Dear design office,

We run a group of toy shops and would like a rocking cradle for dolls, for children from three years up. We expect to sell 5,000 a year.

It should take a doll 450 mm long. No gap in its sides may be wider than 65 mm, or small dolls will fall out. Set up, it has to fit our display bays: 620 mm long, 350 mm wide and 310 mm high. Children will carry it about, so please keep it under 2.2 kg.

A push of 4 N on its upper edge should tilt the empty cradle 10 degrees, and when let go from 25 degrees it should come back by itself.

The bed carries a doll, its bedding and a child's hand, 50 N together. The top of a side must not break when a child leans on it with 200 N. EN 71 applies: any part must stand a pull of 90 N, there may be no sharp edges, and the finish must be safe in the mouth. It will live in heated rooms, dry in winter and damp in summer.

Most will go out by post, in a carton of 600 x 350 x 80 mm inside. Parents should need no more than one household tool to set it up.

Our customers ask for a natural surface and a raw material that grows back quickly. We would like some decoration at the head end that can't wear off.

We can pay 20 euros for each, packed. A small woodworking shop will make it. It has no budget for moulds or dies, and nobody to fit joints by hand.

Kind regards,
Purchasing, toys

# The design

**What the numbers ask for**

A 450 mm doll needs about 500 mm of clear bed. I allow 518 mm between the end rails and 226 mm between the side rails, which makes the frame 560 x 268 mm over its posts. The load cases are 50 N on the bed, 200 N down on a side, and 90 N on any part. The worst place for the 90 N is the top of the headboard, where the lever on the dowels is longest.

**Which way it rocks**

A hanging cradle needs a stand and two pivots, which cost money and weight. Curved runners need neither. They could lie along the bed or across it. Along it, an arc that reaches 25 degrees within 620 mm has a radius of 310/sin 25° = 734 mm, and a 10 degree tilt would take about 11 N at the rail on the low end. A tighter arc of 400 mm would have to rise 114 mm to reach under the posts, and the cradle would pass 310 mm in height. A shorter arc, run out straight, would be lower, but a runner along the bed joins both end frames, so parents would have to screw it on. So the runners lie across, one under each end.

The radius is 320 mm. The pieces' weights put the centre of mass about 126 mm up, so at 10 degrees the return moment is 2.05 x 9.81 x (320 - 126) x sin 10° = 677 Nmm. The upper rail on the low side is then 195 mm above the floor, which gives 3.5 N. A radius of 400 mm would need 4.9 N. One of 260 mm would rock more lightly, but return with a third less moment.

An arc carried on to the flat seats for the posts, 42 mm up, would roll 28.9 degrees each way on a runner 310 mm wide. But pressed straight down on one side, the empty cradle would then roll over its tips at about 2.0 x 9.81 x 93/61 = 30 N, and a child who leans on the rail would fall with it. So each arc ends at 11 degrees and runs out straight to blunt tips 344 mm apart, 38 mm outside the posts.

Tilted to 11 degrees, the cradle stands on these straights, which bear for 110 mm beyond the arc. The centre line of the pressed rail is then 101 mm out and its outer edge 109 mm, so the load stays inside. With all 200 N at one end, the runner sees 200 x 36/(26 x 22²/6) = 3.4 MPa beside the post. The load passes 23 mm outside the post's foot, which pulls each of its two dowels with 200 x 23/13/2 = 177 N, or 0.8 MPa on the glue. Let go, the cradle can't rest on the straights, as its own weight lies 37 mm to the other side of the arc's end.

**Closed sides are too heavy**

Even 4 mm plywood panels would add about 0.3 kg to a 2.05 kg cradle and break the mass limit. Spindles between two rails keep the doll in for less. Six a side would leave gaps of (508 - 6 x 7.9)/7 = 65.8 mm, just too wide. Seven at a pitch of 64 mm leave 56 mm between them and 58 mm at the posts. Each end has three, with 48 mm gaps.

The 90 N pull sets their diameter. An end spindle is free over 110 mm: 90 x 110/4 = 2475 Nmm, or 51 MPa in a 7.9 mm rod. A 5.9 mm rod would see 123 MPa, which is too much for bamboo. Turned spindles would look richer, but a minute each on a lathe adds twenty minutes to a 20 euro toy. These are plain rod, sawn to length.

**Bamboo for the frame**

Bamboo canes are ready in about five years, where beech takes decades. Laminated bamboo weighs much the same, about 0.7 g/cm³, and looks well under clear varnish. It splits easily, so a 4 mm screw gets a 3 mm pilot hole.

The rails are 27 x 16 mm. With 200 N at mid-length, an upper side rail carries 200 x 508/4 = 25,400 Nmm. At the weakest section, through the middle socket, that is 22 MPa even if the lower rail gives no help.

**Five flat units**

Glued up whole, the cradle would be 280 mm high and miss the carton. Sent as loose sticks, it would leave parents some sixty joints. I glue two end frames and two side frames, and leave the base loose. The end frames lie end to end on 540 x 344 mm, 26 mm thick. The sides add 16 mm and the base 4 mm, so the stack is 46 mm high.

Eight 4 x 50 wood screws join the frames. Bolts with barrel nuts would bear more refitting, but they need eight more bought parts and a cross hole in each 16 mm rail end. The price decides for wood screws. Each bites 34 mm into the rail, because end grain holds poorly. With 90 N at the headboard's crown, each upper screw sees 90 x 184/118.5/2 = 70 N, under 0.2 MPa on its thread.

**The crowded corner**

Each side rail stands in a housing 4 mm deep in the post. The housing lines up the holes and carries the rail: with 0.2 mm of play it takes the load before the screw, with 0.25 mm, touches its hole. The screw heads sit 6 mm below the post's surface.

The end rails are doweled to the same post at right angles, so dowels and screws must pass each other. The upper corner has two 6 x 30 dowels above the screw. The lower has room only below it, so it gets one thicker dowel, 8 x 35. At least 3.25 mm of wood is left between holes.

**A base that needs no fixing**

The base is 4 mm bamboo-faced plywood, loose in grooves in the four lower rails. It has 0.5 mm of room at each edge, so damp can't jam it, and 0.3 mm in thickness. A 50 N hand at its middle gives about 5 MPa in a strip as wide as the span. The side rails' grooves run right through, to let the base slide in. Those in the end rails stop short of the dowels.

**Decoration without print**

A heart, 49 mm wide, is cut through an arched headboard. It can't wear off, and the router that cuts the outline cuts it too.

**Making 5,000 a year**

Without moulds or dies, everything starts as planed strip, board, rod or sheet. Posts and rails are sawn to length, and a jig places their end holes. The router cuts housings, grooves, headboard, runners and base; inside corners therefore keep a cutter's radius. Screws and fluted beech dowels are bought in standard sizes.

Nobody needs to measure a frame. The spindles bottom in their sockets, 114 mm long at the sides and 126 mm at the ends, and so set the distance between the rails. The upper sockets are countersunk to guide all the spindles in together. The varnish is water-based; glue faces and sockets stay bare.

**Order of assembly**

In the shop, spindles are glued into each lower rail and the upper rail is pressed on. The end frames then get their dowels, posts and runners. At home, both sides go into the head frame with four screws, the base slides in from the foot end, and the foot frame closes it with four more.

**Check against the brief**

- Doll of 450 mm: met, 518 mm between the end rails and 508 mm between the posts.
- Gaps: met, 58 mm at the widest.
- Size: met, 560 x 344 x 280 mm.
- Mass: 2.05 kg by calculation, from about 2.4 dm³ of bamboo and 0.5 dm³ of plywood, but not yet shown to stay under 2.2 kg. Bamboo above about 0.76 g/cm³ would break the limit, so a highest density must be agreed with the supplier and a first cradle weighed.
- Push: met by calculation, 3.5 N.
- Return from 25 degrees: met by calculation. The cradle then stands on the tips of one side, with its weight 113 mm inside them.
- 50 N on the bed: met by calculation, about 5 MPa where thin plywood bears 15 or more. The base is not for a child to stand on.
- 200 N on a side: 22 MPa in the rail; to be tested. Pressed straight down, the cradle stays up by calculation, with the load 9 mm inside the end of the straights. A child who also pulls the rail outward can still tip it over, from about (200 x 9 + 2.05 x 9.81 x 147)/207 = 23 N, and one who pulls without pressing down, from about 2.05 x 9.81 x 147/207 = 14 N; leaning is to be tested too. This hazard stays open: the runners must grow wider, as lower side rails would soon take the push past 4 N. Wider runners need more than the 350 mm of bay and carton, which the buyer would have to grant.
- 90 N on any part: to be tested. The headboard's upper dowels are the hardest worked, at 233 N and 9 MPa of shear each.
- Edges and finish: the outer edges are rounded; the square mouths of the screw holes and the varnish are to be tested to EN 71.
- Heated rooms: the loose base allows for movement; the glued frames are to be tested.
- Carton: met, 540 x 344 x 46 mm.
- One household tool: met, a screwdriver for eight equal screws. They won't bear being refitted many times.
- Surface and decoration: met, clear varnish and a cut heart.
- Raw material: met in the bamboo frame, missed in the plywood's core and the beech dowels. Both must change to bamboo, unless the buyer agrees to them.
- Price: not costed; the shop must first quote for 5,000 a year, packed. Plain rod, wood screws, stock plywood and the lack of moulds serve it. Routing the runners and headboards one by one works against it.

design.py (build123d, millimetres) builds the pieces and their assembly, and ends with product, the parts list, where each made piece names the folder of its shop programs. Its other words: bodies: what moves as one, the first standing still; joins: how the copies of a body hold; rocks: how it rocks; order: each copy with the way it comes from, and how far; show: about six seconds of the product at work; carries: the load of its use; yearly: how many are made in a year; spec: the ratings, loads, sizes and flows of such a product.

FILE: design.py
"""Rocking doll cradle of laminated bamboo: two glued end frames, two glued sides, a base and eight screws."""
import math

from build123d import *


# Frame; heights are above the floor
LENGTH, WIDTH = 560, 268  # over the posts
POST, POST_LENGTH = 26, 218
RAIL_T, RAIL_H = 16, 27
LOWER_Z, UPPER_Z, END_TOP_Z = 76, 201, 213  # undersides: lower rails, upper side rails, foot rail and headboard
RAIL_EASE, EASE, SMALL_EASE = 3, 1.5, 1  # edge radii
HOUSING, HOUSING_PLAY = 4, 0.4  # each side rail stands dry in a housing of the post
SIDE_LENGTH, END_LENGTH = LENGTH - 2 * (POST - HOUSING), WIDTH - 2 * POST
POST_X, POST_Y = (LENGTH - POST) / 2, (WIDTH - POST) / 2

# Runner
ROCK_R, ROCK_END = 320, math.radians(11)  # the arc ends at this tilt and runs out straight
SEAT_Z, HOLLOW = 42, 13
TIP, TIP_R = 172, 3  # half the runner's width: the tips stand outside a rail that a child leans on
ARC_X, ARC_Z = ROCK_R * math.sin(ROCK_END), ROCK_R * (1 - math.cos(ROCK_END))  # the arc's end
TIP_Z = ARC_Z + (TIP - ARC_X) * math.tan(ROCK_END)

# Headboard
SHOULDER_H, CROWN_H, CROWN_R = 36, 67, 135
HEART_Z, LOBE_R, LOBE_X, LOBE_Z, CLEFT_R = 13, 13, 11.5, 25, 2  # point above the underside; lobes from the point
POINT_R = 2.5  # the heart's point keeps the cutter's radius

# Spindles
SOCKET_D, SIDE_PITCH, END_PITCH, SIDE_COUNT, END_COUNT = 8, 64, 56, 7, 3
SOCKET_DEPTH, GLUE_PLAY = 8, 0.1  # the spindles bottom at both ends and so set each frame's height
SOCKET_MOUTH = 9.5  # the upper sockets are countersunk to lead the spindles in
SPINDLE_D = SOCKET_D - GLUE_PLAY
SPINDLE_Z = LOWER_Z + RAIL_H - SOCKET_DEPTH
SIDE_SPINDLE, END_SPINDLE = (z + SOCKET_DEPTH - SPINDLE_Z for z in (UPPER_Z, END_TOP_Z))
SIDE_SOCKETS = [(k - (SIDE_COUNT - 1) / 2) * SIDE_PITCH for k in range(SIDE_COUNT)]
END_SOCKETS = [(k - (END_COUNT - 1) / 2) * END_PITCH for k in range(END_COUNT)]

# Base
GROOVE_Z = 11  # lower lip of the groove above the rail's underside
BASE_T, GROOVE_W, GROOVE_DEPTH, BASE_ROOM, NOTCH_R = 4, 4.3, 5, 0.5, 2.5
GROOVE_STOP, RUN_OUT_R = 32, 20  # an end rail's groove runs out before it reaches the dowels
BASE_L, BASE_W = (2 * (at - RAIL_T / 2 + GROOVE_DEPTH - BASE_ROOM) for at in (POST_X, POST_Y))

# Frame screws: countersunk wood screw 4 x 50
SCREW_D, SCREW_L, HEAD_D, SCREW_POINT, CROSS_L, CROSS_W = 4, 50, 8, 4.8, 4.4, 0.9
SINK_D = 8.2  # the counterbore that hides the head
SINK_DEPTH, CLEAR_D, PILOT_D, PILOT_DEPTH = 6, 4.5, 3, 36
LOWER_SCREW, UPPER_SCREW = 20, RAIL_H / 2  # above the rail's underside
SCREW_ZS = (LOWER_Z + LOWER_SCREW, UPPER_Z + UPPER_SCREW)
HEAD_X = LENGTH / 2 - SINK_DEPTH - (SINK_D - HEAD_D) / 2

# Fluted beech dowels; each is driven to the floor of its first hole, and passes above or below the screws
DOWEL_D, DOWEL_L = 6, 30  # two in each upper corner and each foot
RAIL_DOWEL_D, RAIL_DOWEL_L = 8, 35  # one in each end of a lower end rail
FLUTES, RAIL_FLUTES, FLUTE_R, DOWEL_CHAMFER = 12, 16, 0.4, 1
GLUE_ROOM = 1  # beyond a dowel's end in its second hole
TOP_DOWELS, LOWER_DOWEL = (10, 21), 10  # above the end rail's underside
FOOT_DOWELS, FOOT_BORE = (-6, 6), 18  # across the runner; depth in the post
TOP_BORE, LOWER_BORE = DOWEL_L / 2, RAIL_DOWEL_L / 2  # depths in the rails
RUNNER_BORE = DOWEL_L - FOOT_BORE + GLUE_ROOM

BOTH = (-1, 1)
ON_BASE = (Align.CENTER, Align.MIN)
STANDING = (Align.CENTER, Align.CENTER, Align.MIN)


def bore(points, outward, d, depth):
    """Blind holes at points of the face that looks outward."""
    with Locations(*[Plane(p, z_dir=outward) for p in points]):
        Hole(d / 2, depth)


def bore_ends(length, heights, d, depth):
    """The same holes in both ends of a rail."""
    for s in BOTH:
        bore([(s * length / 2, 0, z) for z in heights], (s, 0, 0), d, depth)


def bore_upper_sockets(xs):
    with Locations(*[Plane((x, 0, 0), z_dir=(0, 0, -1)) for x in xs]):
        CounterSinkHole(SOCKET_D / 2, SOCKET_MOUTH / 2, SOCKET_DEPTH, counter_sink_angle=90)


def housing_outline(z):
    """For the side rail whose underside is at z; X runs up the post from its foot."""
    with BuildSketch() as outline:
        with Locations((z + RAIL_H / 2 - SEAT_Z, 0)):
            RectangleRounded(RAIL_H + HOUSING_PLAY, RAIL_T + HOUSING_PLAY, RAIL_EASE + HOUSING_PLAY / 2)
    return outline.sketch


def post(hand):
    """Stands on z = 0. The screws enter at +X, the side rails at -X; the end rails meet the face at hand * Y."""
    with BuildPart() as part:
        with BuildSketch():
            RectangleRounded(POST, POST, EASE)
        extrude(amount=POST_LENGTH)
        fillet(faces().sort_by(Axis.Z)[-1].edges(), SMALL_EASE)
        with BuildSketch(Plane.ZY.offset(POST / 2)):
            add([housing_outline(z) for z in (LOWER_Z, UPPER_Z)])
        extrude(amount=-HOUSING, mode=Mode.SUBTRACT)
        screws = [(POST / 2, 0, z - SEAT_Z) for z in SCREW_ZS]
        bore(screws, (1, 0, 0), SINK_D, SINK_DEPTH)
        with Locations(*[Plane(p, z_dir=(1, 0, 0)).offset(-SINK_DEPTH) for p in screws]):
            CounterSinkHole(CLEAR_D / 2, SINK_D / 2, POST, counter_sink_angle=90)
        y, outward = hand * POST / 2, (0, hand, 0)
        bore([(0, y, END_TOP_Z + z - SEAT_Z) for z in TOP_DOWELS], outward, DOWEL_D, TOP_BORE + GLUE_ROOM)
        bore([(0, y, LOWER_Z + LOWER_DOWEL - SEAT_Z)], outward, RAIL_DOWEL_D, LOWER_BORE + GLUE_ROOM)
        bore([(x, 0, 0) for x in FOOT_DOWELS], (0, 0, -1), DOWEL_D, FOOT_BORE)
    return part.part


def make_left_post():
    return post(1)


def make_right_post():
    return post(-1)


def strip(length, groove=0):
    """A planed rail along X, its underside on z = 0. The groove for the base opens to +Y, at full depth for its length."""
    with BuildPart() as part:
        with BuildSketch(Plane.YZ):
            RectangleRounded(RAIL_T, RAIL_H, RAIL_EASE, align=ON_BASE)
        extrude(amount=length / 2, both=True)
        if groove:
            with BuildSketch(Plane.XY.offset(GROOVE_Z)):
                with Locations((0, RAIL_T / 2 - GROOVE_DEPTH + RUN_OUT_R)):
                    SlotCenterToCenter(groove, 2 * RUN_OUT_R)
            extrude(amount=GROOVE_W, mode=Mode.SUBTRACT)
    return part.part


def make_upper_side_rail():
    with BuildPart() as part:
        add(strip(SIDE_LENGTH))
        bore_upper_sockets(SIDE_SOCKETS)
        bore_ends(SIDE_LENGTH, [UPPER_SCREW], PILOT_D, PILOT_DEPTH)
    return part.part


def make_lower_side_rail():
    with BuildPart() as part:
        add(strip(SIDE_LENGTH, groove=SIDE_LENGTH))
        bore([(x, 0, RAIL_H) for x in SIDE_SOCKETS], (0, 0, 1), SOCKET_D, SOCKET_DEPTH)
        bore_ends(SIDE_LENGTH, [LOWER_SCREW], PILOT_D, PILOT_DEPTH)
    return part.part


def make_lower_end_rail():
    with BuildPart() as part:
        add(strip(END_LENGTH, groove=END_LENGTH - 2 * GROOVE_STOP))
        bore([(x, 0, RAIL_H) for x in END_SOCKETS], (0, 0, 1), SOCKET_D, SOCKET_DEPTH)
        bore_ends(END_LENGTH, [LOWER_DOWEL], RAIL_DOWEL_D, LOWER_BORE)
    return part.part


def make_foot_rail():
    with BuildPart() as part:
        add(strip(END_LENGTH))
        bore_upper_sockets(END_SOCKETS)
        bore_ends(END_LENGTH, TOP_DOWELS, DOWEL_D, TOP_BORE)
    return part.part


def headboard_outline():
    """The crown's arc turns into a hollow one that runs level into each post."""
    half, rise = END_LENGTH / 2, CROWN_H - SHOULDER_H
    share = CROWN_R * 2 * rise / (half**2 + rise**2)
    turn = (half * share, CROWN_H - rise * share)
    with BuildSketch() as outline:
        with BuildLine():
            Polyline((0, 0), (half, 0), (half, SHOULDER_H))
            TangentArc((half, SHOULDER_H), turn, tangent=(-1, 0))
            mirror(about=Plane.YZ)
            RadiusArc((-turn[0], turn[1]), turn, CROWN_R)
        make_face()
    return outline.sketch


def heart_outline():
    """Two round lobes, and a tangent from each to the point."""
    point, lobe = Vector(0, HEART_Z), Vector(LOBE_X, HEART_Z + LOBE_Z)
    flank = math.sqrt(LOBE_X**2 + LOBE_Z**2 - LOBE_R**2)
    slope = Vector(1, 0).get_angle(lobe - point) - Vector(1, 0).get_angle(Vector(flank, LOBE_R))
    with BuildSketch() as outline:
        with BuildLine():
            side = PolarLine(point, flank, slope)
            TangentArc(side @ 1, (0, lobe.Y + math.sqrt(LOBE_R**2 - LOBE_X**2)), tangent=side % 1)
            mirror(about=Plane.YZ)
        make_face()
        fillet(vertices().sort_by(Axis.Y)[0], POINT_R)
        fillet(vertices().sort_by(Axis.Y)[-1], CLEFT_R)
    return outline.sketch


def make_headboard():
    with BuildPart() as part:
        with BuildSketch(Plane.XZ):
            add(headboard_outline())
            add(heart_outline(), mode=Mode.SUBTRACT)
        extrude(amount=RAIL_T / 2, both=True)
        rims = faces().filter_by(Axis.Y).edges()
        fillet([e for e in rims if abs(e.center().X) < END_LENGTH / 2 - EASE], EASE)
        bore_upper_sockets(END_SOCKETS)
        bore_ends(END_LENGTH, TOP_DOWELS, DOWEL_D, TOP_BORE)
    return part.part


def runner_outline():
    """The rolling arc, a straight run to each tip, a flat seat for each post, and a hollow between the seats."""
    with BuildSketch() as outline:
        with BuildLine():
            ThreePointArc((-ARC_X, ARC_Z), (0, 0), (ARC_X, ARC_Z))
            ThreePointArc((-END_LENGTH / 2, SEAT_Z), (0, SEAT_Z - HOLLOW), (END_LENGTH / 2, SEAT_Z))
            for s in BOTH:
                Polyline((s * END_LENGTH / 2, SEAT_Z), (s * TIP, SEAT_Z), (s * TIP, TIP_Z), (s * ARC_X, ARC_Z))
        make_face()
        fillet([v for v in vertices() if abs(v.X) > WIDTH / 2], TIP_R)
    return outline.sketch


def make_runner():
    with BuildPart() as part:
        with BuildSketch(Plane.XZ):
            add(runner_outline())
        extrude(amount=POST / 2, both=True)
        fillet(faces().filter_by(Axis.Y).edges(), SMALL_EASE)
        with Locations(*[(s * POST_Y, 0, SEAT_Z - SMALL_EASE) for s in BOTH]):  # the seats stay square, flush with the posts
            Box(POST - 2 * EASE, POST, 2 * SMALL_EASE)
        bore([(s * POST_Y, y, SEAT_Z) for s in BOTH for y in FOOT_DOWELS], (0, 0, 1), DOWEL_D, RUNNER_BORE)
    return part.part


def spindle(length):
    with BuildPart() as part:
        Cylinder(SPINDLE_D / 2, length, align=STANDING)
    return part.part


def make_side_spindle():
    return spindle(SIDE_SPINDLE)


def make_end_spindle():
    return spindle(END_SPINDLE)


def base_outline():
    with BuildSketch() as outline:
        Rectangle(BASE_L, BASE_W)
        with GridLocations(2 * POST_X, 2 * POST_Y, 2, 2):  # notched round each post and each end of a groove
            RectangleRounded(POST + 2 * BASE_ROOM, POST + 2 * BASE_ROOM, NOTCH_R, mode=Mode.SUBTRACT)
            RectangleRounded(RAIL_T + 2 * BASE_ROOM, POST + 2 * GROOVE_STOP, NOTCH_R, mode=Mode.SUBTRACT)
    return outline.sketch


def make_base():
    with BuildPart() as part:
        extrude(base_outline(), amount=BASE_T)
    return part.part


def fluted_dowel(d, length, flutes):
    with BuildPart() as part:
        with BuildSketch():
            Circle(d / 2)
            with PolarLocations(d / 2, flutes, start_angle=180 / flutes):
                Circle(FLUTE_R, mode=Mode.SUBTRACT)
        extrude(amount=length / 2, both=True)
        with BuildPart(mode=Mode.INTERSECT):  # a wider rod whose chamfers trim the ends
            Cylinder(d / 2 + 1, length)
            chamfer(edges().filter_by(GeomType.CIRCLE), DOWEL_CHAMFER + 1)
    return part.part


def make_dowel():
    return fluted_dowel(DOWEL_D, DOWEL_L, FLUTES)


def make_rail_dowel():
    return fluted_dowel(RAIL_DOWEL_D, RAIL_DOWEL_L, RAIL_FLUTES)


def make_screw():
    r, head = SCREW_D / 2, HEAD_D / 2
    with BuildPart() as part:
        with BuildSketch(Plane.XZ):
            Polygon((0, 0), (0, -SCREW_L), (r, SCREW_POINT - SCREW_L), (r, r - head), (head, 0), align=None)
        revolve(axis=Axis.Z)
        with BuildSketch():  # cross recess
            Rectangle(CROSS_L, CROSS_W)
            Rectangle(CROSS_W, CROSS_L)
        extrude(amount=-r, mode=Mode.SUBTRACT)
    return part.part


def pointing(at, way):
    """Stands a dowel or screw at a point, its own z along way."""
    return Plane(at, z_dir=way).location


# Where the frames stand; the second of each pair is turned half round.
SIDES = [Rot(0, 0, a) * Pos(0, -POST_Y, 0) for a in (0, 180)]  # front, back; +Y looks inward
ENDS = [Rot(0, 0, a) * Pos(0, -POST_X, 0) for a in (90, 270)]  # head, foot; +Y looks inward

if __name__ == "__main__":
    left_post, right_post, runner = make_left_post(), make_right_post(), make_runner()
    upper_side_rail, lower_side_rail, lower_end_rail = make_upper_side_rail(), make_lower_side_rail(), make_lower_end_rail()
    side_spindle, end_spindle = make_side_spindle(), make_end_spindle()
    dowel, rail_dowel, screw = make_dowel(), make_rail_dowel(), make_screw()
    assembly = Compound(children=[
        *[end * Location((-POST_Y, 0, SEAT_Z), (0, 0, -90)) * left_post for end in ENDS],  # Left post
        *[end * Location((POST_Y, 0, SEAT_Z), (0, 0, -90)) * right_post for end in ENDS],  # Right post
        *[end * runner for end in ENDS],  # Runner
        *[end * Pos(0, 0, LOWER_Z) * lower_end_rail for end in ENDS],  # Lower end rail
        ENDS[0] * Pos(0, 0, END_TOP_Z) * make_headboard(),  # Headboard-1
        ENDS[1] * Pos(0, 0, END_TOP_Z) * make_foot_rail(),  # Foot rail-1
        *[end * Pos(x, 0, SPINDLE_Z) * end_spindle for end in ENDS for x in END_SOCKETS],  # End spindle
        *[side * Pos(0, 0, LOWER_Z) * lower_side_rail for side in SIDES],  # Lower side rail
        *[side * Pos(0, 0, UPPER_Z) * upper_side_rail for side in SIDES],  # Upper side rail
        *[side * Pos(x, 0, SPINDLE_Z) * side_spindle for side in SIDES for x in SIDE_SOCKETS],  # Side spindle
        Pos(0, 0, LOWER_Z + GROOVE_Z) * make_base(),  # Base-1
        *[end * pointing((s * END_LENGTH / 2, 0, END_TOP_Z + z), (1, 0, 0)) * dowel
          for end in ENDS for s in BOTH for z in TOP_DOWELS],  # Dowel
        *[end * Pos(s * POST_Y, y, SEAT_Z + FOOT_BORE - DOWEL_L / 2) * dowel
          for end in ENDS for s in BOTH for y in FOOT_DOWELS],  # Dowel
        *[end * pointing((s * END_LENGTH / 2, 0, LOWER_Z + LOWER_DOWEL), (1, 0, 0)) * rail_dowel
          for end in ENDS for s in BOTH],  # Rail dowel
        *[end * pointing((s * POST_Y, POST_X - HEAD_X, z), (0, -1, 0)) * screw
          for end in ENDS for s in BOTH for z in SCREW_ZS],  # Frame screw
    ])


def copies(name, count, batch, after=0):
    """The names of one batch of a piece's copies."""
    return [f"{name}-{after + batch * count + k + 1}" for k in range(count)]


def put(names, way, travel):
    return {"put": names, "from": way, "travel": travel}


joins, frames = [], []
for k, (frame, top, out) in enumerate([("head", "Headboard-1", 1), ("foot", "Foot rail-1", -1)]):
    lower, rocker, spindles = f"Lower end rail-{k + 1}", f"Runner-{k + 1}", copies("End spindle", END_COUNT, k)
    joins += [[s, rail, "glue"] for s in spindles for rail in (lower, top)]
    steps = [{"put": [lower]}, put(spindles, [0, 0, 1], 20), put([top], [0, 0, 1], 20)]
    for j, (leg, s) in enumerate([(f"Left post-{k + 1}", -out), (f"Right post-{k + 1}", out)]):
        pins = copies("Rail dowel", 1, 2 * k + j) + copies("Dowel", len(TOP_DOWELS), 2 * k + j)
        feet = copies("Dowel", len(FOOT_DOWELS), 2 * k + j, after=4 * len(TOP_DOWELS))
        joins += [[pin, other, "glue"] for pin, rail in zip(pins, (lower, top, top)) for other in (rail, leg)]
        joins += [[pin, other, "glue"] for pin in feet for other in (rocker, leg)]
        joins += [[leg, other, "glue"] for other in (lower, top, rocker)]
        steps += [put(pins, [0, s, 0], 30), put([leg], [0, s, 0], 20), put(feet, [0, 0, -1], 30)]
    frames.append({"group": frame, "steps": steps + [put([rocker], [0, 0, -1], 20)]})
for k, frame in enumerate(["front", "back"]):
    lower, top, spindles = f"Lower side rail-{k + 1}", f"Upper side rail-{k + 1}", copies("Side spindle", SIDE_COUNT, k)
    joins += [[one, rail, "glue"] for one in spindles for rail in (lower, top)]
    frames.append({"group": frame, "steps": [{"put": [lower]}, put(spindles, [0, 0, 1], 20), put([top], [0, 0, 1], 20)]})

BAMBOO = ["Left post", "Right post", "Runner", "Lower end rail", "Headboard", "Foot rail", "End spindle",
          "Lower side rail", "Upper side rail", "Side spindle"]

product = {
    "name": "Rocking doll cradle",
    "yearly": 5000,
    "pieces": {
        **{name: {"folder": name.lower().replace(" ", "_"), "material": "bamboo", "finish": "bamboo"} for name in BAMBOO},
        "Base": {"folder": "base", "material": "plywood", "finish": "bamboo"},  # bamboo-faced and varnished
        "Dowel": {"bought": f"wood dowel {DOWEL_D} x {DOWEL_L}, beech, fluted",
                  "material": "beech", "finish": "beech", "grams": 0.56},
        "Rail dowel": {"bought": f"wood dowel {RAIL_DOWEL_D} x {RAIL_DOWEL_L}, beech, fluted",
                       "material": "beech", "finish": "beech", "grams": 1.17},
        "Frame screw": {"bought": f"WOOD {SCREW_D}x{SCREW_L}"},
    },
    "bodies": {"cradle": []},
    "joins": joins,
    "rocks": {"axis": [1, 0, 0], "centre": [0, 0, ROCK_R], "range": [-10.5, 10.5]},  # just short of the arcs' ends
    "order": [
        *frames,
        {"put": ["@head"]},
        put(["@front"], [-1, 0, 0], 30),
        put(["@back"], [-1, 0, 0], 30),
        put(copies("Frame screw", 4, 0), [1, 0, 0], 60),
        put(["Base-1"], [-1, 0, 0], LENGTH),
        put(["@foot"], [-1, 0, 0], 30),
        put(copies("Frame screw", 4, 1), [-1, 0, 0], 60),
    ],
    "show": [{"move": {"rock": angle}, "seconds": 1} for angle in (10, -9, 7, -5, 3, 0)],
    "carries": [{"on": ["Base-1"], "newtons": 50}],  # a doll, its bedding and a child's hand
    "spec": {
        "size": [LENGTH, 2 * TIP, 280],
        "grams": 2050,
        "loads": [  # the 90 N pull of EN 71-1, and a child who leans on a rail
            {"on": "Side spindle-4", "newtons": 90, "way": [0, -1, 0], "at": [0, -POST_Y, SPINDLE_Z + SIDE_SPINDLE / 2]},
            {"on": "End spindle-5", "newtons": 90, "way": [-1, 0, 0], "at": [-POST_X, 0, SPINDLE_Z + END_SPINDLE / 2]},
            {"on": "Headboard-1", "newtons": 90, "way": [1, 0, 0], "at": [POST_X, 0, END_TOP_Z + CROWN_H]},
            {"on": "Runner-2", "newtons": 90, "way": [-1, 0, 0], "at": [-POST_X, 0, SEAT_Z - HOLLOW]},
            {"on": "Upper side rail-1", "newtons": 200, "way": [0, 0, -1], "at": [0, -POST_Y, UPPER_Z + RAIL_H]},
        ],
    },
}
